Subject: Tracked tool carrier for our field crews

Hello,

We maintain solar parks, canal banks and embankments, and we build most of our own field equipment. We need a radio-controlled tracked tool carrier, so that nobody has to ride or walk beside a mower on a slope. We plan 20 a year. Our own workshop will repair them, and we want parts and labour to stay under 55,000 euros each.

It travels on our trailers and passes under panel tables. Without an implement it may be at most 3.6 m long, 1.8 m wide and 1.4 m high, and weigh 2,500 kg fuelled. It must carry 510 kg at the implement pins, reach 5 km/h, and work loaded on 20 degree slopes in any direction. Mean ground pressure when loaded must stay below 40 kPa, with 250 mm clear under the belly.

Our implements exist already. Each has two side plates, 820 mm apart inside, that sit on 28 mm pins. A 20 mm bolt locks each plate 64 mm behind its pin, at the same height. The carrier must hold an implement level with the pins anywhere from 170 to 250 mm above the ground. When raised, it must tip it at least 12 degrees forward and back. Implements need two double-acting oil services through ISO 7241 A half-inch couplers, with 15 L/min at 160 bar.

Crews work ten-hour days far from any mains supply, in dust and wet grass, at up to 35 °C. They must not have to refuel during the day.

The remote stop must meet ISO 13849 PL d. If the radio link is lost, the machine must stop driving and hold its implement within one second.

Please send us a layout and your reasons for it.

Regards,
Head of field equipment

The designer's answer:

**What the slopes and the implement ask**

I allow 2,000 kg for the working machine. With 510 kg on the pins it weighs 24.6 kN. A 20 degree climb takes 8.4 kN, and about 2.3 kN of rolling resistance makes 10.7 kN. At 5 km/h that is 15 kW at the tracks.

The implement sets the balance. The pins lie 1,078 mm ahead of the front end rollers, so the payload tips with 5.0 × 1.08 = 5.4 kN m. I estimate the machine's centre of mass 0.61 m behind those rollers, which holds 12 kN m. The heavy engine and pumps therefore go to the rear.

**Ten hours without a mains supply**

A battery would be quieter. Ten hours at 16 kW need 160 kWh, or over 1,000 kg at 150 Wh/kg. That replaces some 350 kg of engine and fuel and breaks the 2,500 kg limit. I take a 33 kW diesel instead. At full power it burns about 98 L in ten hours. The two side boxes hold 84 L each.

The diesel turns two variable pumps, one per track. This steers without clutches or a gearbox. An 8 cm³ gear pump on the same shaft feeds lift, tilt and implement: 8 cm³ × 2,600 rpm = 20.8 L/min.

**Tracks that spread the load**

Rubber tracks 280 mm wide, with 1,262 mm between the end rollers, give 24.6 kN / 0.707 m² = 35 kPa. They are a stock harvester size with 90 mm pitch, which serves the price.

Six rollers a side carry them. Six fixed rollers would be simpler, but one stone would then lift the whole side. The middle four sit in two bogies that rock 12 degrees each way, so one roller can rise 24 mm while its partner drops 20 mm. The end rollers stay fixed, because they resist tipping.

A laden track that slips in reverse pulls about 9 kN in each run, so 18 kN on its idler. A disc-spring stack preloaded to 23 kN holds this. It yields up to 55 mm when a stone goes through.

**Track drives and their shafts**

Each drive is a bought 28 cm³ motor with a 26:1 planetary reducer and a spring-applied brake. At 250 bar and 80 % efficiency it gives 2,300 N m. The slope needs 5.4 kN × 0.143 m = 770 N m a side. The engine can supply 1,000 N m a side at top speed. Above that the controller strokes the pumps back, and full torque is available only up to 2.3 km/h.

The sprocket turns at 92.5 rpm. Ten teeth at 90 mm give 5.0 km/h.

The sprocket stands 225 mm out from the drive's flange, so its shaft is the critical piece. Track tension and torque together pull 37.4 kN. At the spline's 56 mm root, 33 mm from the plane of the teeth, bending is 1,230 N m / 17,200 mm³ = 71 MPa. The outer taper bearing runs on a 70 mm seat. Eight M12 bolts hold the flange; the worst sees 8.4 kN m / (4 × 114 mm) = 18 kN. Their grip against sliding is still to be worked out.

**Holding the implement level and tipping it**

A parallel linkage keeps an implement level by itself, but it still needs cylinders to tip it, so its links come on top. I use plain arms on a cross tube, and two tilt cylinders that do both jobs. Inclination sensors on body, arms and plate tell the controller how far to correct.

- **Lift:** one 63 mm cylinder at 160 bar pushes 49.9 kN on a lever of at least 129 mm, which gives 6,400 N m. With the plate tipped fully out, the payload takes 5.0 kN × 0.66 m = 3.3 kN m, and arms and plate add about 0.7.
- **Tilt:** two such cylinders pull with 37 kN each on a lever of at least 225 mm, which gives about 17,000 N m; pushing, they give more. The hardest case is pushing with the bracket toes: 18.5 kN of track grip × 0.394 m = 7.3 kN m. A full push at ground level would also ask 18.5 kN × 0.53 m = 9.8 kN m of the lift, above its 8,000 N m peak, so hard pushing is allowed only with the arms raised, and the controller must enforce that.

Load-holding and lock valves keep the implement up when the oil stops. The 90 mm cross tube sees about 190 MPa when its cylinder stalls at 200 bar, below the yield of S355; the fatigue life of its crank welds has yet to be calculated.

**Frame and body from flat plate**

Two 100 × 120 × 9 mm track beams are joined by 80 mm hollow sections that pass through the tub's 8 mm walls. S355 carries the running gear and the lift; S235 does for tub, tanks and covers.

At 20 machines a year, no press tool pays back. Nearly everything is laser-cut plate, folded where needed and welded, and some flat parts locate each other by slots or tongues. The 24 roller dishes per machine are spun over one mandrel. The idlers are sand-cast in ductile iron. Sprockets are laser-cut from 450 HB wear plate and welded to turned 42CrMo4 hubs. Pivot bores are reamed and hub seats bored after welding, since the seams would pull them out of line.

The side boxes are fuel tanks and equipment lockers in one. The upper body stands 5 degrees nose down over the level beams.

**Oil, fuel and cooling**

The oil tank has a baffle between return and suction. Its breather stays above hot oil on 20 degrees uphill and downhill. A six-port cock opens one fuel tank at a time, so nothing runs across on a side slope. Two radiator fans move about 1 m³/s, which carries off 33 kW at a 29 K rise.

**A stop that doesn't need the controller**

The emergency stop and the receiver's two stop contacts are in series with the coils of two main relays. Those relays feed every valve coil and the fuel solenoid. Half a second without radio opens the chain: the pumps centre, the spring brakes close and the cylinders lock.

**Hoses and looms**

The travel hoses run in wide U-bends, so the engine can move on its rubber mounts. The tilt hoses hang in loops with slack for the lowest lift. Looms follow the bay walls through grommets to two junction boxes.

**Order of building, and getting back in**

1. Weld the frame; fit bogies, rollers, idlers and drives.
2. Pin on the arms, plate and cylinders, then fit the tracks.
3. Lower in the oil tank, the engine with its pumps, and the valve tray.
4. Bolt down the finished body; add radiator, electrics, hood and skirts.

Three belly covers reach the engine sump, the oil tank's plug and the lift cylinder. Battery, fuses and control box lie under hinged hatches. The hood comes off once the oil cap and 16 screws are out.

**Check against the brief**

- Length, width, height (3,600 × 1,800 × 1,400 mm): met, at 3,181 × 1,616 × 1,272 mm over screws, stop button and brackets. With the plate tipped fully out the length is about 3,280 mm.
- Mass: met by estimate, 1,880 kg dry and 2,000 kg working, of 2,500. Brim-full tanks add about 65 kg. To be weighed.
- 510 kg at the pins: lift moment met, 4.0 of 6.4 kN m; tipping to be tested. It is about 45 % of the estimated tipping load, so an implement with its mass far ahead of the pins must be lighter.
- 5 km/h: to be tested. The engine has the power, also on the 20 degree climb, but each motor takes 67 of its pump's 73 L/min, which leaves only about 5 L/min for leakage. The makers' leakage curves must confirm that, or the pumps must grow.
- 20 degree slopes: torque is sufficient, 770 of 1,000 N m a side; grip on wet grass (0.36 needed) to be tested; stability, above all downhill with payload, to be tested on a tilt table. First the tipping sum must include an emergency stop; if it fails, downhill speed must be limited.
- Ground pressure: met, 35 kPa mean against 40, or 36 with brim-full tanks. It is higher under the front rollers.
- Belly clearance: met, 307 mm against 250. The implement brackets ahead of the tracks clear only 174 mm at full lift with the plate upright. I must ask you whether that is enough.
- Implement mount: met. The shoulders are 818 mm apart, with 28 mm pins and 22 mm lock holes 64 mm behind.
- Level from 170 to 250 mm: met, 151 to 284 mm. Below that the implement leans in with the arms.
- Tipping when raised: met, 18 degrees out and 19 in at full lift, against 12. At the bottom of the level range no outward tilt is left.
- Oil services: met, two pairs of couplers and 20.8 L/min theoretical against 15, with relief at 200 bar against 160, shared with lift and tilt.
- Ten hours: met, 168 L against 98 L, though at full power someone must turn the fuel cock to the second tank once. Only the right tank has a level sender, so the left is checked at its filler.
- 35 °C, dust and wet grass: to be tested. The heat balance must include the oil cooler's warm air, and the grille needs a chaff screen.
- Stop: set to 0.5 s, which leaves 0.5 s for valves and brakes; the receiver is rated PL d. The whole chain is to be tested, once its performance level is calculated.
- Price: not costed; it must be, against 55,000 euros, before release. The stock tracks and drives, the laser-cut plate and the lack of press tools serve it.

Two more points stay open. The sprocket's overhang works the outer bearing hard, so the drive's maker must confirm its life. The tilt barrels pass the track lugs by an estimated 5 mm when the tracks are fully taken up, so track whip must be allowed for before release, the take-up shortened if they can touch, and the gap checked on the first machine. The hoses leave the barrels on the side away from the lugs, and their swing is checked too, since a lug must never reach them.

design.py (build123d, millimetres) builds the pieces and their assembly, and ends with product, the parts list, where each made piece names the folder of its shop programs. Its other words: bodies: what moves as one, the first standing still; joins: how the copies of a body hold; joints: a tree, each at 0 in the pose drawn; stops: copies that meet at the end of a range; loops: pins that close a linkage; couples: gears, screws, belts and cables; followers: pushed along until they touch; rolls: how it runs on the floor; springs: their two ends; cables: drawn only; order: each copy with the way it comes from, and how far; show: about six seconds of the product at work; along: threaded on before the wire is fixed; in_place: wound, tied or threaded where it sits; carries: the load of its use; yearly: how many are made in a year; spec: the ratings, loads, sizes and flows of such a product; drives: what moves each axis; tools: tool points with their payload. Part 1 of 6:

FILE: design.py
"""Driverless multi-function tracked vehicle: a radio-controlled diesel-hydraulic tool carrier. X forward, Y left, Z up."""

import math

from build123d import *


SIDES = (-1, 1)  # right, left
CUT = Mode.SUBTRACT
PITCH = {3: 0.5, 4: 0.7, 5: 0.8, 6: 1, 8: 1.25, 10: 1.5, 12: 1.75, 16: 2, 18: 1.5, 20: 2.5, 22: 1.5, 24: 1.5}
CLEAR = {3: 3.2, 4: 4.5, 5: 5.5, 6: 6.6, 8: 9, 10: 11, 12: 13.5, 16: 17.5, 20: 22}
HEXAGON = {5: (8, 3.5), 6: (10, 4), 8: (13, 5.3), 10: (16, 6.4), 12: (18, 7.5), 16: (24, 10), 20: (30, 12.5)}  # ISO 4017: across flats, head
BUTTON = {5: (9.5, 2.75, 3), 6: (10.5, 3.3, 4), 8: (14, 4.4, 5)}  # ISO 7380: head diameter, head height, key
NUT = {6: (5.2, 7), 8: (6.8, 9.2), 10: (8.4, 11.4), 20: (18, 24)}  # ISO 4032 and ISO 7040: heights
WELD_NUT, FLANGED_NUT = (14, 6.5), {6: (10, 5.8, 18.5), 8: (13, 7.8, 22.5)}  # DIN 929 M8, and DIN 977: across flats, height, flange
PAN = {3: (5.6, 2.4), 4: (8, 3.1)}  # ISO 7045: head diameter, head height
LEAD_IN, WELD_PLAY, SEAT_CONE = 1, 0.3, 0.5
PORT, BOSS_D, BOSS_L, BOSS_STAND = 18, 30, 16, 12  # ports M18 x 1.5, ISO 9974, in welded bosses
BOSS_HOLE = BOSS_D + WELD_PLAY

# Rubber tracks, 280 x 90 x 53
TRACK_Y, TRACK_W, LINKS, TRACK_PHASE = 655, 280, 53, 0.3
LUG_H, LUG_FOOT, LUG_TOP, LUG_SPAN = 28, 50, 25, 250
CARCASS, TRACK_EDGE, TRACK_FLAT, CORD_DEPTH = 30, 15, 180, 11
HORN_H, HORN_FOOT, HORN_TOP, HORN_W, HORN_GAP = 32, 44, 16, 16, 30
WINDOW_L, WINDOW_W, TRACK_BOW = 38, 27, 345

# Rollers and bogies
ROLLER_D, ROLLER_W, ROLLER_SINK = 184, 166, 2  # each sinks so far into the rubber
ROLLER_Z = LUG_H + CARCASS + ROLLER_D / 2 - ROLLER_SINK
END_ROLLER_X = (-700, 562)
BOGIE_X, BOGIE_Z, BOGIE_SPAN, BOGIE_SWING = (-315, 206), 250, 214, 12
BOGIE_TOP_R, BOGIE_END_R = 46, 26
FORK_W, CHEEK_T = 204, 8  # between the plates that carry an axle, and their thickness
DISH_T, DISH_BEND, DISH_BACK, DISH_FLAT_R, DISH_RIM = 6, 12, 28, 50, 46
HUB_D, HUB_BORE, HUB_L = 76, 54, 150
BEARING_BORE, BEARING_D, BEARING_W = 30, 62, 16  # 6206-2RS C3
BEARING_SEAT = BEARING_D - 0.02  # N7 for a turning outer ring
BUSH_PRESS, BUSH_ALLOWANCE = 0.05, 0.08  # bushes are s6 outside and D7 inside; pressing closes the bore by 0.045
SEAL_BORE, SEAL_W, SEAT_DEPTH = 40, 7, 24  # DIN 3760
AXLE_D, AXLE_THREAD, AXLE_DRILL = 36, 28, 36
SLEEVE_L = (FORK_W - HUB_L) / 2 + SEAT_DEPTH - BEARING_W
NIP = 0.3  # each sleeve stands so far beyond its axle, and is clamped with the inner ring
PIN_D, BUSH_D, BUSH_L, RUNNING_PLAY = 30, 34, 30, 0.04  # H8/f7
PIVOT_TUBE_D, PIVOT_TUBE_BORE, PIVOT_STUD, END_PLAY = 56, 32, 38, 1
BOGIE_STOP_L, BOGIE_STOP_T, BOGIE_STOP_END, BOGIE_STOP_Y = 280, 10, 20, 93
NIPPLE_Y = 83
HANGER_W, HANGER_T, HANGER_TOP, HANGER_R = 112, 15, 364, 44
LEG_W, LEG_TOP, LEG_TIP_R, LEG_OFFSET = 120, 312, 22, 32
SHOULDER_DEPTH, SHOULDER_WALL, SHOULDER_SLOPE, SHOULDER_TOP = 40, 4, 58, 395

# Track beams and frame
BEAM_X, BEAM_Z, BEAM_W, BEAM_H, BEAM_WALL, BEAM_R = (-775, 610), 363, 100, 120, 9, 14
BEAM_CAP_T = 6
ACCESS = {"Adjuster cover": (-102, 165, 88), "Spring cover": (308, 84, 66)}  # x, length, height
ACCESS_T, ACCESS_SCREW = 3, 11
WINDOW_HOLES, WINDOW_CUTTER, GREASING_HOLE = [(x, s * 12) for x in (-36, -12, 12, 36) for s in SIDES], 50, 40  # under the two covers
CROSS_X, CROSS_SIZE, CROSS_WALL, CROSS_R = (-560, -130, 365), 80, 6, 12
SKID_X, SKID_L, SKID_T, SKID_POST_W, SKID_POST_L, SKID_POST_H, SKID_POST_T = -145, 260, 20, 84, 50, 72, 6
TUB_Y, TUB_T, TUB_BOTTOM, BELLY_T = 415, 8, 307, 6
TUB_IN = TUB_Y - TUB_T
TUB_FLOOR = BEAM_Z - CROSS_SIZE / 2
TUB_REAR, TUB_FRONT, TUB_NOSE, TUB_HEEL, TUB_CHINE = -1450, 930, 1135, -1130, 540
BELLY_HATCHES = ((-345, 0), (150, 110), (810, 0))  # under the engine's sump, the oil tank's plug and the lift cylinder
BELLY_OPENING, BELLY_COVER, BELLY_BOLT_SPANS, BELLY_STRIP = (140, 300), (170, 370), (110, 336), (140, 30, 8)
BELLY_DRAINS_X, DRAIN_D = (-630, 490), 30  # in the two bays that have no hatch
RAIL_W, RAIL_T, RAIL_U, RAIL_BOLT_Y = 73, 10, (-1820, 605), 448
RAIL_BOLT_U = (-1740, -1300, -960, -420, 60, 480)
NOSE_BEAM_U, NOSE_BEAM_W, NOSE_BEAM_H, NOSE_BEAM_L, NOSE_SEAT_W, NOSE_THREAD = 660, 100, 40, 1140, 86, 14

# Idlers and tensioners
IDLER_X, IDLER_D, IDLER_W, IDLER_RIM, IDLER_WEB = 852, 250, 24, 14, 12
IDLER_HUB_D, IDLER_HUB_L, IDLER_SPOKES, IDLER_HOLE_D, IDLER_HOLE_R = 84, 72, 6, 42, 77
IDLER_BEARING_W, IDLER_CUP_W, IDLER_SEAT_DEPTH = 17.25, 14, 26  # two 30206 back to back, 44 kN static each
SHIM_D, SHIM_T = 42, 0.5  # DIN 988, one pack behind each cone, picked for 0.02 to 0.1 of end play with the cones clamped
YOKE_GAP, YOKE_T, YOKE_H, IDLER_STUD, BRACE_T, BRACE_L = 80, 12, 70, 46, 15, 100
FLANGE_X, FLANGE_T, FLANGE_SIZE, FLANGE_HOLE = 665, 10, 136, 60
SLIDE_W, SLIDE_H, SLIDE_WALL, SLIDE_L, SLIDE_END_T = 80, 100, 6, 250, 12
SPRING_D, SPRING_BORE, SPRING_FITTED = 80, 41, 444  # 76 discs DIN 2093 A 80, free 509: 23 kN fitted against 18 kN when a laden track slips in reverse, 41 kN at full recoil
SEAT_D, SEAT_T, GUIDE_D = 56, 12, 40
ABUTMENT_X, ABUTMENT_D, ABUTMENT_FLAT, ABUTMENT_FLAT_L = -176, 45, 16, 44
TENSION_ROD_L, WASHER_T, (NUT_H, LOCK_NUT_H) = 740, 3, NUT[20]
RECOIL = FLANGE_X - BEAM_X[1]
SPRING_FRONT = FLANGE_X - SLIDE_L - SLIDE_END_T
SPRING_REAR = SPRING_FRONT - SPRING_FITTED

# Sprockets and travel drives
SPROCKET_X, SPROCKET_Z, TEETH, ROOT_D, TIP_D = -1008, 475, 10, 264, 318
SPROCKET_T, TOOTH_FOOT, TOOTH_TIP, TOOTH_ROOT_R = 20, 26, 10, 6
SPROCKET_HOLES, SPROCKET_HOLE_D, SPROCKET_HOLE_R = 5, 50, 84
SPROCKET_HUB_D, SPROCKET_HUB_L, RETAINER_D, RETAINER_T = 72, 55, 66, 12
SPROCKET_COLLAR_D = 90  # the hub behind the sprocket
SPLINES, SPLINE_ROOT, SPLINE_D, SPLINE_W = 8, 56, 62, 10  # ISO 14, 8 x 56 x 62, centred on 56 H7/f7
SPLINE_RELIEF, SPLINE_RELIEF_R, SPLINE_MOUTH = 7, 5, 5.5  # the teeth run out into a round neck, which the hub's chamfer clears
DRIVE_SEAT_D, DRIVE_SEAT_T, DRIVE_PILOT, DRIVE_PCD, DRIVE_BOLTS = 270, 15, 190, 228, 8
DRIVE_FLANGE_D, DRIVE_FLANGE_T, DRIVE_RATIO = 256, 12, 26
RIB_T, RIB_W, RIB_L, RIB_TOE, RIB_TAPER = 12, 62, 475, 15, 85
HUB_PROUD = 1  # beyond the shaft's end, so that the retainer clamps the hub
SPROCKET_INSET = 22  # from the hub's outer face to the middle of the teeth
DRIVE_NOSE = TRACK_Y + SPROCKET_INSET - SPROCKET_HUB_L - TUB_Y - DRIVE_SEAT_T  # flange face to the sprocket's shoulder
SHAFT_END = DRIVE_NOSE + SPROCKET_HUB_L - HUB_PROUD
GEAR_END, BRAKE_END, MOTOR_END = -150, -205, -345  # along the drive from its flange
TAPER_BORE, TAPER_D, TAPER_W, TAPER_AT = 70, 110, 25, (-5, DRIVE_NOSE - 17)  # two 32014 back to back
TAPER_RACE, TAPER_CORNER_R, SHAFT_COLLAR_D = (52, 48), 1.5, 80  # the collar backs the outer cone, runs in the seal and seats the hub

# Body: u runs forward along the deck from its knee, w up from the underside of the side boxes
BODY_ORIGIN, BODY_PITCH, FENDER_SLOPE = (370, 0, 695), 5, 8
BODY_Y, BAY_Y, BOX_H, SKIN, TAIL_U = 800, 483, 310, 4, -1860
BOX_IN, BOX_OUT = BAY_Y + SKIN, BODY_Y - SKIN
BOX_MID = (BOX_IN + BOX_OUT) / 2
NOSE_X, NOSE_T, NOSE_BOTTOM, NOSE_TOP = 1397, 6, 600, 773
GRILLE_TOP, GRILLE_TOP_Y, GRILLE_FOOT_Y, GRILLE_WINDOW = 825, 420, 475, (630, 785)
FINS, FIN_PITCH, FIN_T = 36, 21, 5
FIN_EDGE = ((0, 606), (9, 606), (26, 735), (15, 800), (0, 808))  # ahead of the front plate, height
VALANCE, INNER_END_U, UPSTAND_U, UPSTAND_H, LIP_H = 45, 940, -1620, 25, 14
FUEL_TANK_U = (-915, -12)
CABLE_HOLE, BATTERY_HOLES, ARCH_HOLE = 40, ((200, 90), (500, 90), (900, 36)), (425, 90)
WALL_SCREW_AT = (44, 267)
FEED_PORT, RETURN_PORT, PLUG_PORT = (-370, 22), (-94, 280), (-40, 268)  # of the fuel tanks
FUEL_DRAIN_AT, FEED_HOLE = (-45, 510), (455, 34)  # u, y in each tank's lowest corner; y, w in the hood's arches
COCK_AT, COCK_SIZE, COCK_EARS, COCK_PITCH, COCK_LEVELS = (130, 215), (70, 76, 56), 96, 24, (18, 42)
BANJO_D, BANJO_H, BANJO_REACH = 28, 24, 45  # DIN 7642
SKIRT_T, SKIRT_SEAMS, SKIRT_DEPTHS, SKIRT_SCREW_W, SEAM = 3, (-1330, 506), (-86, -63), -27, 1
SKIRT_WASHER = (6.4, 12, 1.6)  # ISO 7089
FRONT_ARCH = ((659, -126), (735, -322))  # a point of the arch, and its tip
REAR_ARCH, REAR_SKIRT_END = ((-1541, -160), (-1593, -361)), -75
SKIRT_SCREWS = {"Front skirt": (529, 683, 837, 985), "Middle skirt": tuple(486 - 245 * k for k in range(8)), "Rear skirt": (-1355, -1590, -1825)}
HOOD_U, HOOD_TOP, HOOD_TOP_Y, HOOD_LIP, HOOD_T, HOOD_BEND = (-785, -67), 510, 315, 24, 3, 9
HOOP_U, HOOP_W, ARCH_U = (-740, -100), 90, (-775, -135)
HOOD_TOP_SCREWS, HOOD_SIDE_SCREWS = (-285, -95, 95, 285), (0.14, 0.86)
ARCH_TOP, ARCH_TOP_Y, ARCH_Y, ARCH_SHOULDER, ARCH_SLOT = 423, 256, 358, 324, (48, 26, 462)
TAIL_PANEL_H, STOP_BUTTON_Y, STOP_BUTTON_HOLE, BUTTON_TRAVEL = 100, 380, 22.3, 5
COVER_PLACES = [("Sender cover", -1, -265), ("Plain cover", -1, -1420), *[("Filler cover", s, -810) for s in SIDES]]  # side, u
RING_D, RING_T, COVER_D, COVER_T, GASKET_T, COVER_HOLE, COVER_PCD, COVER_BOLTS = 216, 12, 208, 8, 3, 150, 182, 6
GASKET_GAP = 0.8 * GASKET_T  # gaskets are squeezed by a fifth
SENDER_D, SENDER_T, SENDER_HOLE, SENDER_PCD, SENDER_ANGLES = 70, 4, 38, 54, (0, 68, 140, 220, 292)  # SAE J1810 five-hole flange, which fits one way only
NECK_D, NECK_BORE, NECK_H = 70, 60, 28
HATCHES = {"Battery hatch": (-1, 20, 632, 294), "Fuse hatch": (-1, 672, 890, 288), "Control hatch": (1, 20, 410, 294)}  # side, from and to down the slope, width
HATCH_T, HATCH_H, HATCH_LAP, HATCH_SWING = 2, 13, 26, 105
TAB_S, TAB_SIZE = 335, (55, 11, 4)  # finger grip on the outer edge of the battery hatch
HINGE_D, HINGE_L, HINGE_PIN, HINGE_Y, HINGE_STAND = 12, 60, 6, 80, 7
LEVER_AT, BAIL_AT, BAIL_KNEE, BAIL_TIP = (-9, 20), (-17, 22.5), (2, 17.5), (17, 4.5)  # ahead of the hatch's edge, above the deck; the bail pulls 2 mm past centre
LATCH_W, LATCH_T, LATCH_TAIL, LATCH_WIRE, LEVER_SWING, BAIL_SWING = 14, 1.5, -50, 3, 90, 130
KEEPER_W, KEEPER_END, KEEPER_T = 12, 30, 2
STAY_FOOT, STAY_HEAD, STAY_INSET = (185, -100), (70, -8), 10  # the stay's rivets from the hinge, and from the side of the opening
STAY_D, STAY_BORE, STAY_ROD, STAY_EYE, STAY_RIVET, STAY_T = 12, 9, 6, 14, 6, 3
HANDSET_AT, HANDSET_TURN, HANDSET_SIZE = (755, -672), 12, (72, 165, 46)
LANYARD, LANYARD_W, LANYARD_T = ((-58, -87), (14, -110)), 8, 5  # the ends of its loop, from the handset's middle

# Lamps
HEADLAMP_Y, HEADLAMP_Z, HEADLAMP_W, HEADLAMP_H, HEADLAMP_RIM, HEADLAMP_DEPTH, LENS_H = 612, 692, 330, 130, 16, 60, 14
LAMP_FOOT_S, LAMP_FOOT_L, LAMP_FOOT_TOP, LAMP_FOOT_H, LAMP_FOOT_W, LAMP_STRIP = 953, 104, 56, 26, 36, 3
LAMP_YOKE_GAP, LAMP_YOKE_W, LAMP_PIVOT = 64, 26, 62
LAMP_D, LAMP_RISE, LAMP_FRONT = 140, 22, 42

# Lift and implement plate
LIFT_AT, TILT_AT, EYE_AT = (1065, 528), (1478, 550), (1420, 287)  # x, z; the lift's pivot keeps the tilt barrels clear of the tracks' lugs
LIFT_RANGE, TILT_RANGE = (-38.5, 2.5), (-22, 16)
ARM_Y, ARM_GAP, ARM_T, ARM_ROOT_R, ARM_TIP_R, ARM_BELLY = 255, 76, 12, 50, 28, (1200, 474)
ROCK_D, ROCK_BORE, ROCK_BOSS_L, TRUNNION_D, TRUNNION_BUSH_D, TRUNNION_BUSH_L = 90, 50, 50, 40, 44, 30
TRUNNION_FLANGE_D, TRUNNION_FLANGE_T, TRUNNION_PCD, TRUNNION_L = 116, 10, 92, 49
ROCK_EYE_R, TRUNNION_PAD_R, TRUNNION_PAD_T = 60, 62, 12
CRANK_L, CRANK_LEAN, ANCHOR_AT, ANCHOR_MEMBER_X = 140, 18, (703, 410), 610
CRANK_AT = (LIFT_AT[0] + CRANK_L * math.sin(math.radians(CRANK_LEAN)), LIFT_AT[1] - CRANK_L * math.cos(math.radians(CRANK_LEAN)))
RAM_Y, RAM_BORE, RAM_TUBE, RAM_ROD, RAM_EYE_D, RAM_EYE_W = 510, 63, 76, 32, 56, 40
RAM_NECK, RAM_BASE, RAM_PISTON, RAM_GLAND = 34, 12, 28, 38
RAM_PORT_H = RAM_TUBE / 2 + 10
RAM_DEAD = RAM_NECK + RAM_BASE + RAM_PISTON + RAM_GLAND  # the barrel's length less the stroke
TILT_STROKE, TILT_CLOSED, LIFT_STROKE, LIFT_CLOSED = 170, 327, 100, 312  # closed: from pin to pin
LUG_T, LUG_GAP, LUG_R = 12, 42, 30
PIN_HEAD_D, PIN_HEAD_T, PIN_TAIL, SPLIT_PIN_D = 46, 8, 18, 8
PLATE_X, PLATE_T, PLATE_W, PLATE_Z = 1508, 15, 1100, (247, 583)
PLATE_HOLES_Y, PLATE_HOLES_Z, PLATE_HOLE = (-385, -262, 0, 262, 385), 418, 16
PLATE_BOSS_D = 2 * (PLATE_X - TILT_AT[0])
WALE_Z, WALE_DEPTH, WALE_FLAT, WALE_END = (264, 365), 80, 290, 20  # ribs across the plate's back
SPINE_T, SPINE_SPAN, SPINE_Z, SPINE_TOP = 12, 52, (250, 420, 533), 60  # a pair of upright ribs under each hinge: foot, knee and head
BAR_W, BAR_Z = 920, (172, 368)
BAR_BOLTS = [(y, z) for y in (-434, -215, 215, 434) for z in (285, 343)] + [(0, 314)]
BAR_FACE = PLATE_X + 2 * PLATE_T
HITCH_AT, HITCH_Y, HITCH_GAP, HITCH_R, HITCH_PIN_D, HITCH_PIN_L = (1640, 266), 380, 34, 24, 28, 125
HITCH_HOLE_X, HITCH_HOLE_D, HITCH_TOP, HITCH_THROAT, HITCH_TOE = 1576, 22, 286, (1636, 222), (1648, 156)
HITCH_WEB_L, HITCH_WEB_T, HITCH_SOLE_L, HOOK_AT, HOOK_W, DOUBLER_T = 50, 6, 106, (1574, 203), 42, 4
DOUBLER_TAIL, DOUBLER_TAIL_R, CENTRE_HOLE = 28, 14, 5
COUPLER_AT, COUPLER_Y, COUPLER_LEAN, COUPLER_PITCH, COUPLER_STRIP = (1270, 531), 750, 30, 46, (50, 6)

# Power unit
ENGINE_AT, ENGINE_FOOT_Y, ENGINE_FOOT_T = (-620, 0, 660), 220, 12
FUEL_FILTER, SENDER_SOCKET = (575, -165, 20), (50, 0, 200)  # on the engine
BELL_D, BELL_PILOT, BELL_PCD, BELL_BOLTS, PUMP_PLATE_T, SPIGOT_H = 360, 314.3, 333.4, 8, 12, 3  # SAE 5 flywheel housing
SPIGOT_D = BELL_PILOT - 0.06
PUMP_PILOT, PUMP_BOLT_SPAN, PUMP_FLANGE_T, PUMP_SHAFT_D = 101.6, 146, 13, 22  # SAE B pad
COUPLING_D, COUPLING_PCD, COUPLING_BOLTS, COUPLING_T, FLYWHEEL_X = 216, 200, 6, 8, 40  # SAE 6.5 flywheel
MOUNT_H, ENGINE_MOUNT, COOLER_MOUNT, RADIATOR_MOUNT, PAD_D, PAD_T = 50, (75, 12, 37), (50, 10, 28), (50, 12, 15), 76, 15  # mounts: diameter, thread, stud
RADIATOR_X, RADIATOR_Z, RADIATOR_SIZE, RADIATOR_FOOT_Y, RADIATOR_FOOT_Z = -1350, 610, (70, 660, 420), 365, 40
RADIATOR_EAR, RADIATOR_EAR_Y = (-55, 380), BAY_Y - PAD_T - MOUNT_H  # x, z of the two upper mounts
SHROUD_DEPTH, RADIATOR_FAN_D, RADIATOR_FAN_DEPTH, RADIATOR_FAN_Y, RADIATOR_STUBS = 35, 305, 55, 163, ((0, 390), (-300, 30))  # stubs: y, z
HEADER_AT, HEADER_SIZE, HEADER_EARS = (-1480, 250), (200, 100, 85), 226
CLEANER_AT, CAN_D, CAN_L, CAN_RISE, CAN_STAND, CAN_BOLT_SPAN = (-900, 640), 140, 320, 105, 84, 180
CAN_STUB, STUB_D, STUB_BORE, INTAKE_STACK, EXHAUST_STACK, TAIL_PIPE_R, TAIL_PIPE_L, TAIL_PIPE_FALL = 40, 45, 40, 420, 580, 70, 130, 10
RAIN_CAP_D, RAIN_CAP_H = 110, 50
EXHAUST_PORT, FLEX_D, FLEX_BEND = (205, 148, 285), 51, 115  # the port on the engine; the hose is pushed home on both stubs
PUMP_PORT_X, PUMP_PORT_Z, MAIN_BEND, HOSE_END = -240, (32, 62), 95, 60  # elbows of the travel circuits; the hoses' bend, and their stiff ends

# Hydraulics and electrics
TANK_U, TANK_W, TANK_Y, TANK_EAR, TANK_BOLT_W = (-765, -143), (-320, 362), 280, 36, (-250, -60)
TANK_PORTS = ((-402, 325), (-272, 322), (-172, 312))  # case drains
SUCTION_AT, SUCTION_D, SUCTION_T, SUCTION_HOLE, SUCTION_PCD = (-224, 100), 130, 8, 70, 102
SUCTION_PIPE, SUCTION_BORE, SUCTION_HOSE, SUCTION_STAND, SUCTION_REACH = 38, 32, 42, 42, 85  # 52 L/min flow at 1.1 m/s
OIL_DRAIN_AT, BREATHER_AT, RETURN_HOLE = (-185, -288), (-490, 335), 26  # the breather stays above the oil uphill and downhill
TANK_ENDS, BAFFLE_U, BAFFLE_TOP, BAFFLE_NOTCH = (TANK_U[0] + 2 * SKIN, TANK_U[1] - 2 * SKIN), -335, 130, 25
SIGHT_GLASS_AT, OIL_SENDER_AT = (325, 275), (325, 205)
DIP_BEND, DIP_L, DROP_D, DROP_WALL, DROP_BEND, DROP_L = 45, 320, 22, 2, 44, 160  # the pumps draw 50 mm above the floor, and the drains end under the oil
OIL_NECK_AT, OIL_NECK_D, OIL_NECK_BORE, OIL_NECK_H, NECK_SLOT = (-560, 374), 48, 42, 120, (84, 56)  # it stands through the hood's left flank
FILTER_AT, FILTER_D, FILTER_L, FILTER_STAND, FILTER_BOLT_SPAN = (-425, 192), 86, 140, 55, 116
TRAY_X, TRAY_Z, TRAY_T, TRAY_FLANGE, TRAY_BOLT_X, TRAY_BOLT_Z = (400, 970), 575, 5, 52, (450, 760), 607
COOLER_X, COOLER_W, COOLER_Z, COOLER_TANK, COOLER_BARS = (912, 1028), 664, (650, 896), 48, 16
COOLER_STUBS = [(s * (COOLER_W - COOLER_TANK) / 2, z) for s, z in ((-1, 786), (1, 786), (-1, 715))]  # G3/4: from the valves, to the filter, from the pumps' case
COOLER_MOUNTS = [(x, s * 366) for x in (865, 940) for s in SIDES]
FAN_Y, FAN_D, FAN_DEPTH = -160, 236, 54
CLAMP_X, CLAMP_LANES, CLAMP_SIZE, CLAMP_LEVEL = 950, (100, 129), (30, 53, 29), 13  # DIN 3015-3
BANK_U, BANK_Y, BANK_W, STAND_X, STAND_T = (110, 500), (30, 200), (125, 225), (470, 895), 4
BANK_MID = sum(BANK_Y) / 2
BANK_BOLTS = [(u, BANK_MID + s * 102) for u in (186, 399) for s in SIDES]
SECTIONS = [(230 + 47 * k, 250) for k in range(4)] + [(428 + 47 * k, 290) for k in range(2)]  # CETOP 3 valves: u, w of the spool
COUPLER_SECTIONS, LIFT_SECTION, TILT_SECTION = (0, 1), 2, 3  # the two front sections are spare, and their fittings are capped
TEE_SIZE, TEE_LEVEL, TEE_BOLT_X, TEE_STAGGER = (30, 50, 55), 40, 30, 30
COIL_D, VALVE_L = 44, 230
RELIEF_U, GAUGE_AT, GAUGE_D, HANDWHEEL_D = 142, (165, -45, 252), 63, 52
BANK_PIPE_U, BANK_PIPE_Y, BANK_PIPE_W, BANK_PIPE_D = (202, 451), -18, 176, 12
LOCK_VALVE_Y, LOCK_VALVE_BOLT_SPAN, LOCK_VALVE_H = 370, 36, 42
STAND_W, FITTING_REACH, HOSE_HOLE = 270, 20, 30  # a hose's 22 mm nut passes the hole, and a split grommet goes in after it
HOSE_Y = (BANK_Y[0] - FITTING_REACH, BANK_Y[1] + FITTING_REACH)
BATTERY_U, BATTERY_SIZE, STRAP_T, STRAP_W, STRAP_BOLT_Y = 240, (353, 175, 190), 3, 40, 108  # EN 50342 size L5
BATTERY_STOP, STRAP_TOP = (20, 120, 8), BATTERY_SIZE[1] + 2 * STRAP_T + 0.4
BATTERY_PAD, BATTERY_PAD_GAP, EARTH_AT = (40, 120, 6), 5, (545, 700)
CONTROL_U, CONTROL_SIZE, CONTROL_WALL, CONTROL_EARS = 215, (240, 180, 70), 3, (264, 120)
GLANDS_U, GLAND_Z, GLAND_BORE = (-60, 0, 60), 54, 13
CONTROL_HOLES = [(CONTROL_U + u, SKIN + GLAND_Z) for u in GLANDS_U]
JUNCTION_AT, JUNCTION_SIZE, JUNCTION_EARS = ((-1300, 130), (390, 170)), (170, 50, 36), 196
BOARD_SIZE, BOARD_HOLES, BOARD_Z = (200, 130, 1.6), (188, 118), 12
FUSE_U, FUSE_SIZE, FUSE_EARS = 775, (110, 140, 60), 170
RECEIVER_AT, RECEIVER_SIZE, RECEIVER_EARS = (-1030, 165), (130, 90, 45), 156
AERIAL_AT, AERIAL_H, AERIAL_FOOT = (-1080, 600), 150, 36  # u, y on the left deck, clear of the steel round the bay
SENSOR_AT, SENSOR_SIZE, SENSOR_EARS = (1187, 528), (44, 40, 22), 62
TILT_SENSOR_AT, SLOPE_SENSOR_AT = (1474, 440), (-1300, 215)  # x, z on the plate, and u, w on the body
HOSE, MAIN_HOSE, RETURN_HOSE, FUEL_HOSE, LOOM, LEAD = 14, 20, 28, 10, 12, 5  # diameters
EAR_T = 6  # mounting ears of bought units


# Frames and sketch tools

BODY = Pos(BODY_ORIGIN) * Rot(0, BODY_PITCH, 0)
KNEE = Pos(0, 0, BOX_H) * Rot(0, FENDER_SLOPE, 0)  # the sloping fender, in the body's frame
FENDER = BODY * KNEE
UPRIGHT = Rot(90, 0, 0)  # stands a flat piece along the vehicle
ACROSS = Plane.YZ.location  # stands it across the vehicle
FLIP = Rot(180, 0, 0)


def sin(angle):
    return math.sin(math.radians(angle))


def cos(angle):
    return math.cos(math.radians(angle))


def tan(angle):
    return math.tan(math.radians(angle))


def point(frame, x=0, y=0, z=0):
    return (frame * Pos(x, y, z)).position


def way(frame, x=0, y=0, z=0):
    return point(frame, x, y, z) - point(frame)


def outward(side):
    """Turns a piece's z axis to that side of the vehicle."""
    return Rot(-90 * side, 0, 0)


def at(spot, y=0):
    """A place in the side view, moved across to y."""
    return Pos(spot[0], y, spot[1])


def body_z(x, w=0):
    """Height of the body's level w at x."""
    return BODY_ORIGIN[2] - (x - BODY_ORIGIN[0]) * tan(BODY_PITCH) + w / cos(BODY_PITCH)


def side_view(u, w):
    spot = point(BODY, u, 0, w)
    return spot.X, spot.Z


def fender_w(u):
    return BOX_H - u * tan(FENDER_SLOPE)


def nose_u(w):
    return (NOSE_X - BODY_ORIGIN[0] - w * sin(BODY_PITCH)) / cos(BODY_PITCH)


FENDER_L = (NOSE_X - point(FENDER).X) / cos(BODY_PITCH + FENDER_SLOPE)


def ring_of(pcd, count, start=0):
    return [(pcd / 2 * cos(start + 360 * k / count), pcd / 2 * sin(start + 360 * k / count)) for k in range(count)]


def corners_of(length, width):
    return [(a * length / 2, b * width / 2) for a in SIDES for b in SIDES]


def polygon(*corners):
    """A sketch through corners (x, y), or (x, y, radius) where they are rounded."""
    flat = [c[:2] for c in corners]
    if sum(a[0] * b[1] - a[1] * b[0] for a, b in zip(flat, flat[1:] + flat[:1])) < 0:
        flat.reverse()
    with BuildSketch() as shape:
        Polygon(*flat, align=None)
        for radius in sorted({c[2] for c in corners if len(c) > 2}):
            fillet([v for v in shape.vertices() if any(c[2:] == (radius,) and math.dist(c[:2], (v.X, v.Y)) < 1e-4 for c in corners)], radius)
    return shape.sketch


def loop_round(*circles):
    """The taut loop round circles (x, y, radius), given anticlockwise; radius 0 is a corner."""
    runs = []
    for (ax, ay, ar), (bx, by, br) in zip(circles, circles[1:] + circles[:1]):
        normal = math.degrees(math.atan2(by - ay, bx - ax) - math.acos((ar - br) / math.hypot(bx - ax, by - ay)))
        runs.append((Vector(ax + ar * cos(normal), ay + ar * sin(normal)), Vector(bx + br * cos(normal), by + br * sin(normal))))
    edges = []
    for (start, end), (onward, _) in zip(runs, runs[1:] + runs[:1]):
        edges.append(Edge.make_line(start, end))
        if (onward - end).length > 1e-6:
            edges.append(Edge.make_tangent_arc(end, end - start, onward))
    return Wire(edges)


def hull(*circles):
    return Face(loop_round(*circles))


def folded(line, thickness, radius):
    """Section of bent sheet: the metal lies left of the line, and each bend has that inner radius."""
    spots = [Vector(p) for p in line]
    runs = [(b - a).normalized() for a, b in zip(spots, spots[1:])]
    near, far = [], []
    for spot, before, after in zip(spots, runs[:1] + runs, runs + runs[-1:]):
        other = spot + Vector(0, 0, 1).cross(before + after) * (thickness / (1 + before.dot(after)))
        turn = before.cross(after).Z
        radii = ((), ()) if abs(turn) < 1e-9 else ((radius + thickness,), (radius,))[:: 1 if turn > 0 else -1]
        near.append((spot.X, spot.Y, *radii[0]))
        far.append((other.X, other.Y, *radii[1]))
    return polygon(*near, *far[::-1])


def both_ends(half):
    """A turned profile from its half above z = 0."""
    return [*half, *[(r, -z, *more) for r, z, *more in half[::-1]]]


def spline_corners(root, tip, width, count):
    """Corners of a straight-sided spline."""
    tooth = [(math.sqrt(d * d - width * width) / 2, s * width / 2) for d, s in ((root, -1), (tip, -1), (tip, 1), (root, 1))]
    return [(x * cos(a) - y * sin(a), x * sin(a) + y * cos(a)) for a in (360 * k / count for k in range(count)) for x, y in tooth]


# Features, for use inside BuildPart


def block(xs, ys, zs, radius=0, along="z", mode=Mode.ADD):
    """A block between these limits, its edges along one axis rounded."""
    box = Solid.make_box(*(abs(b - a) for a, b in (xs, ys, zs)), Plane((min(xs), min(ys), min(zs))))
    add(box.fillet(radius, box.edges().filter_by(getattr(Axis, along.upper()))) if radius else box, mode=mode)


def drum(axis, centre, diameter, span, mode=Mode.ADD):
    """A cylinder along an axis; centre gives the two other coordinates."""
    k = "xyz".index(axis)
    base = Plane((*centre[:k], min(span), *centre[k:]), z_dir=[float(i == k) for i in range(3)])
    add(Solid.make_cylinder(diameter / 2, abs(span[1] - span[0]), base), mode=mode)


def bores(axis, centres, diameter, span):
    for centre in centres:
        drum(axis, centre, diameter, span, CUT)


def hexagon(flats, span, plane=Plane.XY, mode=Mode.ADD):
    outline = Face(Wire.make_polygon(ring_of(flats / cos(30), 6)))
    extrude(plane.offset(min(span)) * outline, abs(span[1] - span[0]), mode=mode)


def holes(centres, diameter):
    """Round holes in the open sketch."""
    with Locations(*centres):
        Circle(diameter / 2, mode=CUT)


# Plain shapes that several pieces share


def plate(outline, thickness, *drilled):
    """A flat piece about z = 0; drilled: (centres, diameter) for each size of hole."""
    with BuildPart() as piece:
        with BuildSketch():
            add(outline)
            for centres, diameter in drilled:
                holes(centres, diameter)
        extrude(amount=thickness / 2, both=True)
    return piece.part


def rectangle(xs, ys, radius=0):
    more = (radius,) if radius else ()
    return polygon((xs[0], ys[0], *more), (xs[1], ys[0], *more), (xs[1], ys[1], *more), (xs[0], ys[1], *more))


def centred(size, middle=0):
    return middle - size / 2, middle + size / 2


def disc(diameter):
    return Face(Wire.make_circle(diameter / 2))


def turned(profile):
    """A profile (radius, z) revolved about z."""
    with BuildPart() as piece:
        with BuildSketch(Plane.XZ):
            add(polygon(*profile))
        revolve(axis=Axis.Z)
    return piece.part


def sleeve_profile(bore, outside, length, edge=0.5):
    a, b = bore / 2, outside / 2
    return [(a, edge), (a + edge, 0), (b - edge, 0), (b, edge), (b, length - edge), (b - edge, length), (a + edge, length), (a, length - edge)]


def tube(bore, outside, span):
    with BuildPart() as piece:
        with BuildSketch(Plane.XY.offset(span[0])):
            Circle(outside / 2)
            Circle(bore / 2, mode=CUT)
        extrude(amount=span[1] - span[0])
    return piece.part


def box_section(width, height, wall, radius, length):
    """Hollow section along x, about its middle."""
    with BuildPart() as piece:
        with BuildSketch(Plane.YZ):
            RectangleRounded(width, height, radius)
            RectangleRounded(width - 2 * wall, height - 2 * wall, radius - wall, mode=CUT)
        extrude(amount=length / 2, both=True)
    return piece.part


def seated_profile(outside, bore, length, seat, depth, stock=0):
    """A tube with a seat and a lead-in at each end."""
    end, radius = length / 2, (seat - stock) / 2
    return both_ends([(outside / 2, end), (seat / 2 + LEAD_IN, end), (radius, end - LEAD_IN - stock / 2), (radius, end - depth), (bore / 2, end - depth)])


def reamed_seat(seat, depth, bore, end, stock):
    """Corners of a bush's seat that is reamed or bored after welding, from its mouth at z = end; stock."""
    radius = (seat - stock) / 2
    return [(seat / 2 + LEAD_IN, end), (radius, end - LEAD_IN - stock / 2), (radius, end - depth), (bore / 2, end - depth - SEAT_CONE)]


CENTRE = [(0, 0)]

# Frame

BEAM_MID = sum(BEAM_X) / 2


def access_screws(name):
    return [(s * (ACCESS[name][1] / 2 - ACCESS_SCREW), 0) for s in SIDES]


def make_track_beam():
    adjuster, spring = (x - BEAM_MID for x, _, _ in ACCESS.values())
    with BuildPart() as beam:
        add(box_section(BEAM_W, BEAM_H, BEAM_WALL, BEAM_R, BEAM_X[1] - BEAM_X[0]))
        bores("y", [(adjuster + x, z) for x, z in WINDOW_HOLES], WINDOW_CUTTER, (-BEAM_W, 0))  # window for a 30 mm spanner
        bores("y", [(spring, 0)], GREASING_HOLE, (-BEAM_W, 0))
        bores("y", [(ACCESS[name][0] - BEAM_MID + x, 0) for name in ACCESS for x, _ in access_screws(name)], 6, (-BEAM_W, 0))
        bores("z", [(ABUTMENT_X - BEAM_MID, 0)], ABUTMENT_D + WELD_PLAY, centred(BEAM_H))
    return beam.part


def make_beam_cap():
    return plate(rectangle(centred(BEAM_W - BEAM_WALL), centred(BEAM_H - BEAM_WALL), BEAM_WALL), BEAM_CAP_T, (CENTRE, 8))


def access_cover(name):
    _, length, height = ACCESS[name]
    return plate(hull(*[(s * (length - height) / 2, 0, height / 2) for s in SIDES]), ACCESS_T, (access_screws(name), CLEAR[6]))


def make_adjuster_cover():
    return access_cover("Adjuster cover")


def make_spring_cover():
    return access_cover("Spring cover")


def member(length, under_pads=()):
    with BuildPart() as piece:
        add(box_section(CROSS_SIZE, CROSS_SIZE, CROSS_WALL, CROSS_R, length))
        bores("z", [(x, 0) for x in under_pads], CLEAR[12], (0, CROSS_SIZE))
    return piece.part


def make_cross_member():
    return member(2 * TRACK_Y - BEAM_W)


def make_engine_member():
    return member(2 * TRACK_Y - BEAM_W, centred(2 * ENGINE_FOOT_Y))


def make_anchor_member():
    return member(2 * TUB_IN)


def make_radiator_member():
    return member(2 * TUB_IN, centred(2 * RADIATOR_FOOT_Y))


def make_mount_pad():
    return plate(disc(PAD_D), PAD_T, (CENTRE, 12))


NOSE_HOLE = turned([(0, 0), (4, 0), (4, -NOSE_THREAD), (3.4, -NOSE_THREAD), (3.4, -NOSE_THREAD - 5), (0, -NOSE_THREAD - 7)])  # blind M8


def make_nose_beam():  # solid: each tilt cylinder pushes 95 mm outside the tub
    with BuildPart() as beam:
        Box(NOSE_BEAM_L, NOSE_BEAM_W, NOSE_BEAM_H)
        with Locations(*[(x, y, NOSE_BEAM_H / 2) for x, y in corners_of(2 * LOCK_VALVE_Y, LOCK_VALVE_BOLT_SPAN)]):
            add(NOSE_HOLE, mode=CUT)
    return beam.part


TANK_BOLTS = [(u, w) for u in (TANK_U[0] - TANK_EAR / 2, TANK_U[1] + TANK_EAR / 2) for w in TANK_BOLT_W]


def make_tub_wall():
    rear, step = TUB_REAR - RAIL_T, NOSE_BEAM_U - NOSE_BEAM_W / 2 - SEAM
    with BuildPart() as wall:
        with BuildSketch():
            add(polygon((TUB_HEEL - RAIL_T, TUB_BOTTOM, 30), (TUB_FRONT + 20, TUB_BOTTOM, 30), (TUB_NOSE, LIFT_AT[1] - 60, 30),
                        (TUB_NOSE, body_z(TUB_NOSE, -NOSE_BEAM_H)), side_view(step, -NOSE_BEAM_H), side_view(step, -RAIL_T),
                        (rear, body_z(rear, -RAIL_T)), (rear, TUB_CHINE - RAIL_T, 30)))
            with Locations(*[(x, BEAM_Z) for x in CROSS_X]):
                RectangleRounded(CROSS_SIZE + WELD_PLAY, CROSS_SIZE + WELD_PLAY, CROSS_R, mode=CUT)
            holes([(SPROCKET_X, SPROCKET_Z)], DRIVE_PILOT + 4)
            with Locations(LIFT_AT):
                holes(CENTRE, TRUNNION_D)
                holes(ring_of(TRUNNION_PCD, 2), CLEAR[12])
            holes([(x, TRAY_BOLT_Z) for x in TRAY_BOLT_X], CLEAR[10])
            holes([side_view(*bolt) for bolt in TANK_BOLTS], CLEAR[10])
            holes([(x, CLEANER_AT[1]) for x in centred(CAN_BOLT_SPAN, CLEANER_AT[0])], CLEAR[10])
        extrude(amount=TUB_T / 2, both=True)
    return wall.part


def make_belly_plate():
    low = TUB_FLOOR - BELLY_T
    line = [(TUB_REAR, body_z(TUB_REAR, -2 * RAIL_T)), (TUB_REAR, TUB_CHINE), (TUB_HEEL, low), (TUB_FRONT, low), (TUB_FRONT, TRAY_Z - 45)]
    with BuildPart() as belly:
        with BuildSketch(Plane.XZ):
            add(folded(line, BELLY_T, 10))
        extrude(amount=TUB_IN, both=True)
        with BuildSketch(Plane.YZ.offset(TUB_REAR)):  # the radiator's air leaves here
            with Locations((0, RADIATOR_Z + 95)), GridLocations(40, 0, 18, 1):
                SlotOverall(190, 24, rotation=90)
        extrude(amount=BELLY_T, mode=CUT)
        block((TUB_FRONT - BELLY_T, TUB_FRONT), centred(120), (TUB_FLOOR + 28, ANCHOR_AT[1] + 56), 15, "x", CUT)  # for the lift cylinder
        bores("z", [(x, 0) for x in BELLY_DRAINS_X], DRAIN_D, (low, TUB_FLOOR))
        with BuildSketch(*[Plane((x, y, low)) for x, y in BELLY_HATCHES]):
            RectangleRounded(*BELLY_OPENING, 25)
            with Locations(*corners_of(*BELLY_BOLT_SPANS)):
                Circle(CLEAR[8] / 2)
        extrude(amount=BELLY_T, mode=CUT)
    return belly.part


def make_belly_cover():  # its hole drains the bay
    return plate(rectangle(*map(centred, BELLY_COVER), 15), SKIN, (corners_of(*BELLY_BOLT_SPANS), CLEAR[8]), (CENTRE, DRAIN_D))


def make_belly_strip():  # it carries the threads at each end of a belly hatch
    length, width, thickness = BELLY_STRIP
    return plate(rectangle(centred(length), centred(width), 4), thickness, (ring_of(BELLY_BOLT_SPANS[0], 2), 8))


def make_top_rail():
    return plate(rectangle(RAIL_U, (TUB_IN, TUB_IN + RAIL_W)), RAIL_T, ([(u, RAIL_BOLT_Y) for u in RAIL_BOLT_U], 10))


def make_drive_seat():  # bored before it is welded on, with room for the seam's shrinkage
    return plate(disc(DRIVE_SEAT_D), DRIVE_SEAT_T, (CENTRE, DRIVE_PILOT + WELD_PLAY), (ring_of(DRIVE_PCD, DRIVE_BOLTS), 12))


def make_drive_rib():  # two of them lead the track's pull from the seat into belly and rail
    out, foot = TUB_Y + RIB_W, -RAIL_T - RIB_L
    return plate(polygon((TUB_Y, -RAIL_T), (out, -RAIL_T), (out, foot + RIB_TAPER), (TUB_Y + RIB_TOE, foot), (TUB_Y, foot)), RIB_T)


def under_nose_beam(radius):
    rear, front = ((*side_view(u, -NOSE_BEAM_H), 0) for u in centred(NOSE_SEAT_W, NOSE_BEAM_U))
    return hull((*LIFT_AT, radius), front, rear)


def make_nose_lug():
    return plate(under_nose_beam(LUG_R), LUG_T, ([LIFT_AT], PIN_D))


def make_trunnion_pad():
    return plate(under_nose_beam(TRUNNION_PAD_R), TRUNNION_PAD_T, ([LIFT_AT], TRUNNION_D), ([(x, LIFT_AT[1]) for x in centred(TRUNNION_PCD, LIFT_AT[0])], 12))


def make_anchor_lug():
    back = ANCHOR_MEMBER_X + CROSS_SIZE / 2
    return plate(hull((back, TUB_FLOOR, 0), (ANCHOR_AT[0] + LUG_R, TUB_FLOOR, 0), (*ANCHOR_AT, LUG_R), (back, BEAM_Z + CROSS_SIZE / 2 - CROSS_R, 0)), LUG_T, ([ANCHOR_AT], PIN_D))


def make_bogie_hanger():
    top, waist = HANGER_TOP - BOGIE_Z, BEAM_Z - BEAM_H / 2 - BOGIE_Z
    outline = hull((0, 0, HANGER_R), (HANGER_W / 2, waist, 0), (HANGER_W / 2, top, 0), (-HANGER_W / 2, top, 0), (-HANGER_W / 2, waist, 0))
    return plate(outline, HANGER_T, (CENTRE, PIVOT_TUBE_D + WELD_PLAY))


def make_pivot_tube(stock=0):
    end = (FORK_W - END_PLAY) / 2
    with BuildPart() as piece:
        add(turned(both_ends([(PIVOT_TUBE_D / 2, end), *reamed_seat(BUSH_D, BUSH_L, PIVOT_TUBE_BORE, end, stock)])))
        bores("y", [(0, NIPPLE_Y)], 6, (0, PIVOT_TUBE_D))
    return piece.part


SHOULDER_RUN = (FORK_W - BEAM_W) / 2


def make_leg_shoulder():
    """A hollow section, mitred at both ends, that slopes down from the beam to a leg."""
    with BuildPart() as shoulder:
        add(box_section(SHOULDER_DEPTH, LEG_W, SHOULDER_WALL, 2 * SHOULDER_WALL, 4 * SHOULDER_RUN))
        with Locations(Rot(0, 0, SHOULDER_SLOPE)):
            Box(SHOULDER_RUN, 4 * SHOULDER_RUN, 2 * LEG_W, mode=Mode.INTERSECT)
    return shoulder.part

def make_roller_leg():
    (rear, front), top = centred(LEG_W, -LEG_OFFSET), LEG_TOP - ROLLER_Z
    waist = top - SHOULDER_DEPTH / cos(SHOULDER_SLOPE) - 2
    return plate(hull((0, 0, LEG_TIP_R), (front, waist, 0), (front, top, 0), (rear, top, 0), (rear, waist, 0)), CHEEK_T, (CENTRE, 16.5))


def make_skid_post():
    half = SKID_POST_W / 2
    with BuildPart() as post:
        with BuildSketch(Plane.YZ):
            add(folded([(half, 0), (half, SKID_POST_H), (-half, SKID_POST_H), (-half, 0)], SKID_POST_T, 8))
        extrude(amount=SKID_POST_L / 2, both=True)
    return post.part


def make_track_skid():  # carries the upper run between its horns
    run, rise = IDLER_X - SPROCKET_X, SPROCKET_Z - BEAM_Z
    fall = math.degrees(math.atan2(rise, run) + math.asin((ROOT_D - IDLER_D) / 2 / math.hypot(run, rise)))
    foot = BEAM_Z + BEAM_H / 2 + SKID_POST_H
    top = SPROCKET_Z + ROOT_D / 2 / cos(fall) - (SKID_X - SPROCKET_X) * tan(fall) - foot - 0.2
    half = [(SKID_POST_L / 2 - 5, None), (SKID_L / 2, -26), (SKID_L / 2, -10), (SKID_L / 2 - 35, 0)]
    corners = [(s * x, 0 if drop is None else top + drop - s * x * tan(fall)) for s in (1, -1) for x, drop in half[::s]]
    return plate(polygon(*corners), SKID_T)


# Rollers, bogies, idlers and sprockets

DISH_LINE = [((HUB_D + WELD_PLAY) / 2, DISH_BACK), (DISH_FLAT_R, DISH_BACK), (ROLLER_D / 2, DISH_RIM), (ROLLER_D / 2, ROLLER_W / 2)]


def make_roller_dish():
    with BuildPart() as dish:
        with BuildSketch(Plane.XZ):
            add(folded(DISH_LINE, DISH_T, DISH_BEND))
        revolve(axis=Axis.Z)
    return dish.part


def make_roller_hub(stock=0):
    """Its seats are bored once the dishes are welded on; stock."""
    return turned(seated_profile(HUB_D, HUB_BORE, HUB_L, BEARING_SEAT, SEAT_DEPTH, stock))


def make_roller_axle():
    shoulder, end, seat = HUB_L / 2 - SEAT_DEPTH, FORK_W / 2 - NIP, BEARING_BORE / 2
    core = (16 - PITCH[16]) / 2
    outside = [(AXLE_D / 2, shoulder), (seat, shoulder), (seat, end - LEAD_IN), (seat - LEAD_IN, end)]
    tapped = [(16 / 2, end), (16 / 2, end - AXLE_THREAD), (core, end - AXLE_THREAD), (core, end - AXLE_DRILL), (0, end - AXLE_DRILL - core * tan(20))]
    return turned(both_ends(outside + tapped))


def seal_sleeve(length, lead_in, stock=0):
    """The seal's lip runs on it, so it is hardened and ground; stock."""
    return turned(sleeve_profile(BEARING_BORE + 0.1, SEAL_BORE + stock, length, lead_in))


def make_roller_sleeve(stock=0):
    return seal_sleeve(SLEEVE_L, LEAD_IN, stock)


def make_bogie_plate():
    axles = [(x, ROLLER_Z - BOGIE_Z) for x in centred(BOGIE_SPAN)]
    return plate(hull(*[(*axle, BOGIE_END_R) for axle in axles], (0, 0, BOGIE_TOP_R)), CHEEK_T, (axles, 16.5), (CENTRE, 20.5))


def studded(radius, shoulder, stud):
    """A shaft's end: a shoulder, then an M20 stud."""
    return [(radius, shoulder - LEAD_IN), (radius - LEAD_IN, shoulder), (10, shoulder), (10, shoulder + stud - 2), (8, shoulder + stud), (0, shoulder + stud)]


def make_bogie_shaft():
    return turned(both_ends(studded((PIN_D - RUNNING_PLAY) / 2, FORK_W / 2, PIVOT_STUD)))


def make_bogie_stop():  # on the inboard side; the rising roller's sleeve meets its lower edge
    edge, end = BOGIE_SPAN / 2 * sin(BOGIE_SWING) - (BOGIE_Z - ROLLER_Z) * cos(BOGIE_SWING) + SEAL_BORE / 2, BOGIE_STOP_L / 2
    outline = hull((-end, edge, 0), (end, edge, 0), (end, edge + BOGIE_STOP_END, 0), (0, 0, HANGER_R), (-end, edge + BOGIE_STOP_END, 0))
    return plate(outline, BOGIE_STOP_T, (CENTRE, PIVOT_TUBE_D + WELD_PLAY))


IDLER_HALF = [(IDLER_D / 2, IDLER_W / 2 - 2), (IDLER_D / 2 - 2, IDLER_W / 2), (IDLER_D / 2 - IDLER_RIM, IDLER_W / 2), (IDLER_D / 2 - IDLER_RIM - 2, IDLER_WEB / 2, 4),
              (IDLER_HUB_D / 2 + 2, IDLER_WEB / 2, 5), (IDLER_HUB_D / 2, IDLER_HUB_L / 2)]


def spoke_opening():
    """Cast from both sides, with draft."""
    waist, half = IDLER_HOLE_D / 2, IDLER_W / 2
    return turned([(0, half), (waist + 1, half), (waist, 0), (waist + 1, -half), (0, -half)])


def make_idler():
    seats = seated_profile(IDLER_HUB_D, HUB_BORE, IDLER_HUB_L, BEARING_SEAT, IDLER_SEAT_DEPTH)[1:5]
    opening = spoke_opening()
    with BuildPart() as idler:
        add(turned(both_ends(IDLER_HALF + seats)))
        with PolarLocations(IDLER_HOLE_R, IDLER_SPOKES):
            add(opening, mode=CUT)
    return idler.part


IDLER_SHOULDER = IDLER_HUB_L / 2 - IDLER_SEAT_DEPTH
IDLER_COLLAR = IDLER_SHOULDER + IDLER_BEARING_W - BEARING_W - SHIM_T  # with the shims it spaces the cones


def make_idler_axle():
    return turned(both_ends([(AXLE_D / 2, IDLER_COLLAR), (BEARING_BORE / 2, IDLER_COLLAR), *studded(BEARING_BORE / 2, YOKE_GAP / 2 - NIP, IDLER_STUD)]))


def make_idler_sleeve(stock=0):
    return seal_sleeve(YOKE_GAP / 2 - IDLER_SHOULDER - IDLER_BEARING_W, LEAD_IN / 2, stock)


def make_fork_arm():
    with BuildPart() as arm:
        with BuildSketch():
            add(polygon((FLANGE_X + FLANGE_T - IDLER_X, -YOKE_H / 2), (YOKE_H / 2, -YOKE_H / 2, 20), (YOKE_H / 2, YOKE_H / 2, 20), (FLANGE_X + FLANGE_T - IDLER_X, YOKE_H / 2)))
            with Locations((YOKE_H / 2, 0)):  # the track presses the axle into this slot
                SlotCenterToCenter(YOKE_H, 20.5, mode=CUT)
        extrude(amount=YOKE_T / 2, both=True)
    return arm.part


def make_fork_brace():
    """Flat bar along x, mitred at its front."""
    with BuildPart() as brace:
        with BuildSketch():
            add(polygon((0, BRACE_T / 2), (0, -BRACE_T / 2), *[(BRACE_L - y, y) for y in centred(BRACE_T)]))
        extrude(amount=YOKE_H / 2, both=True)
    return brace.part


def make_fork_flange():
    return plate(rectangle(centred(FLANGE_SIZE), centred(FLANGE_SIZE), 5), FLANGE_T, (CENTRE, FLANGE_HOLE))


def make_fork_slide():
    return box_section(SLIDE_W, SLIDE_H, SLIDE_WALL, 2 * SLIDE_WALL, SLIDE_L)


def make_slide_end():
    return plate(rectangle(centred(SLIDE_W - SLIDE_WALL), centred(SLIDE_H - SLIDE_WALL), 9), SLIDE_END_T, (CENTRE, SPRING_BORE))


def make_spring_guide():  # clamped between the two seats, its length sets the preload
    return tube(CLEAR[20], GUIDE_D, (0, SPRING_FITTED + SLIDE_END_T))


def make_spring_seat():
    return plate(disc(SEAT_D), SEAT_T, (CENTRE, 21))


def make_abutment():  # the tension rod screws through it
    with BuildPart() as post:
        Cylinder(ABUTMENT_D / 2, BEAM_H)
        block((ABUTMENT_FLAT, ABUTMENT_D), centred(ABUTMENT_D), centred(ABUTMENT_FLAT_L), mode=CUT)
        bores("x", CENTRE, 20, centred(ABUTMENT_D))
    return post.part


def make_sprocket():
    foot = math.sqrt(ROOT_D**2 - TOOTH_FOOT**2) / 2
    tooth = polygon((foot - 5, -TOOTH_FOOT / 2 - 1), (TIP_D / 2, -TOOTH_TIP / 2, 4), (TIP_D / 2, TOOTH_TIP / 2, 4), (foot - 5, TOOTH_FOOT / 2 + 1))
    with BuildPart() as sprocket:
        with BuildSketch() as wheel:
            Circle(ROOT_D / 2)
            with PolarLocations(0, TEETH):
                add(tooth)
            fillet([v for v in wheel.vertices() if abs(math.hypot(v.X, v.Y) - ROOT_D / 2) < 0.01], TOOTH_ROOT_R)
            holes(ring_of(2 * SPROCKET_HOLE_R, SPROCKET_HOLES), SPROCKET_HOLE_D)
            holes(CENTRE, SPROCKET_HUB_D + WELD_PLAY)
        extrude(amount=SPROCKET_T / 2, both=True)
    return sprocket.part


HUB_SPLINE = spline_corners(SPLINE_ROOT - 1, SPLINE_D, SPLINE_W, SPLINES)  # the grooves run out in the bore


def sprocket_hub_blank(stock=0):
    """The sprocket is welded to the collar by a 10 mm fillet and to the boss by a 5 mm one; stock: left in the bore until then."""
    end, boss, collar, bore = SPROCKET_HUB_L / 2, SPROCKET_HUB_D / 2, SPROCKET_COLLAR_D / 2, (SPLINE_ROOT - stock) / 2
    shoulder = end - SPROCKET_INSET - SPROCKET_T / 2
    return turned([(bore, end), (boss - LEAD_IN, end), (boss, end - LEAD_IN), (boss, shoulder), (collar, shoulder), (collar, LEAD_IN - end), (collar - LEAD_IN, -end),
                   (SPLINE_ROOT / 2 + SPLINE_MOUTH, -end), (bore, SPLINE_MOUTH + stock / 2 - end)])


def make_sprocket_hub():
    with BuildPart() as hub:
        add(sprocket_hub_blank())
        extrude(polygon(*HUB_SPLINE), SPROCKET_HUB_L, both=True, mode=CUT)
    return hub.part
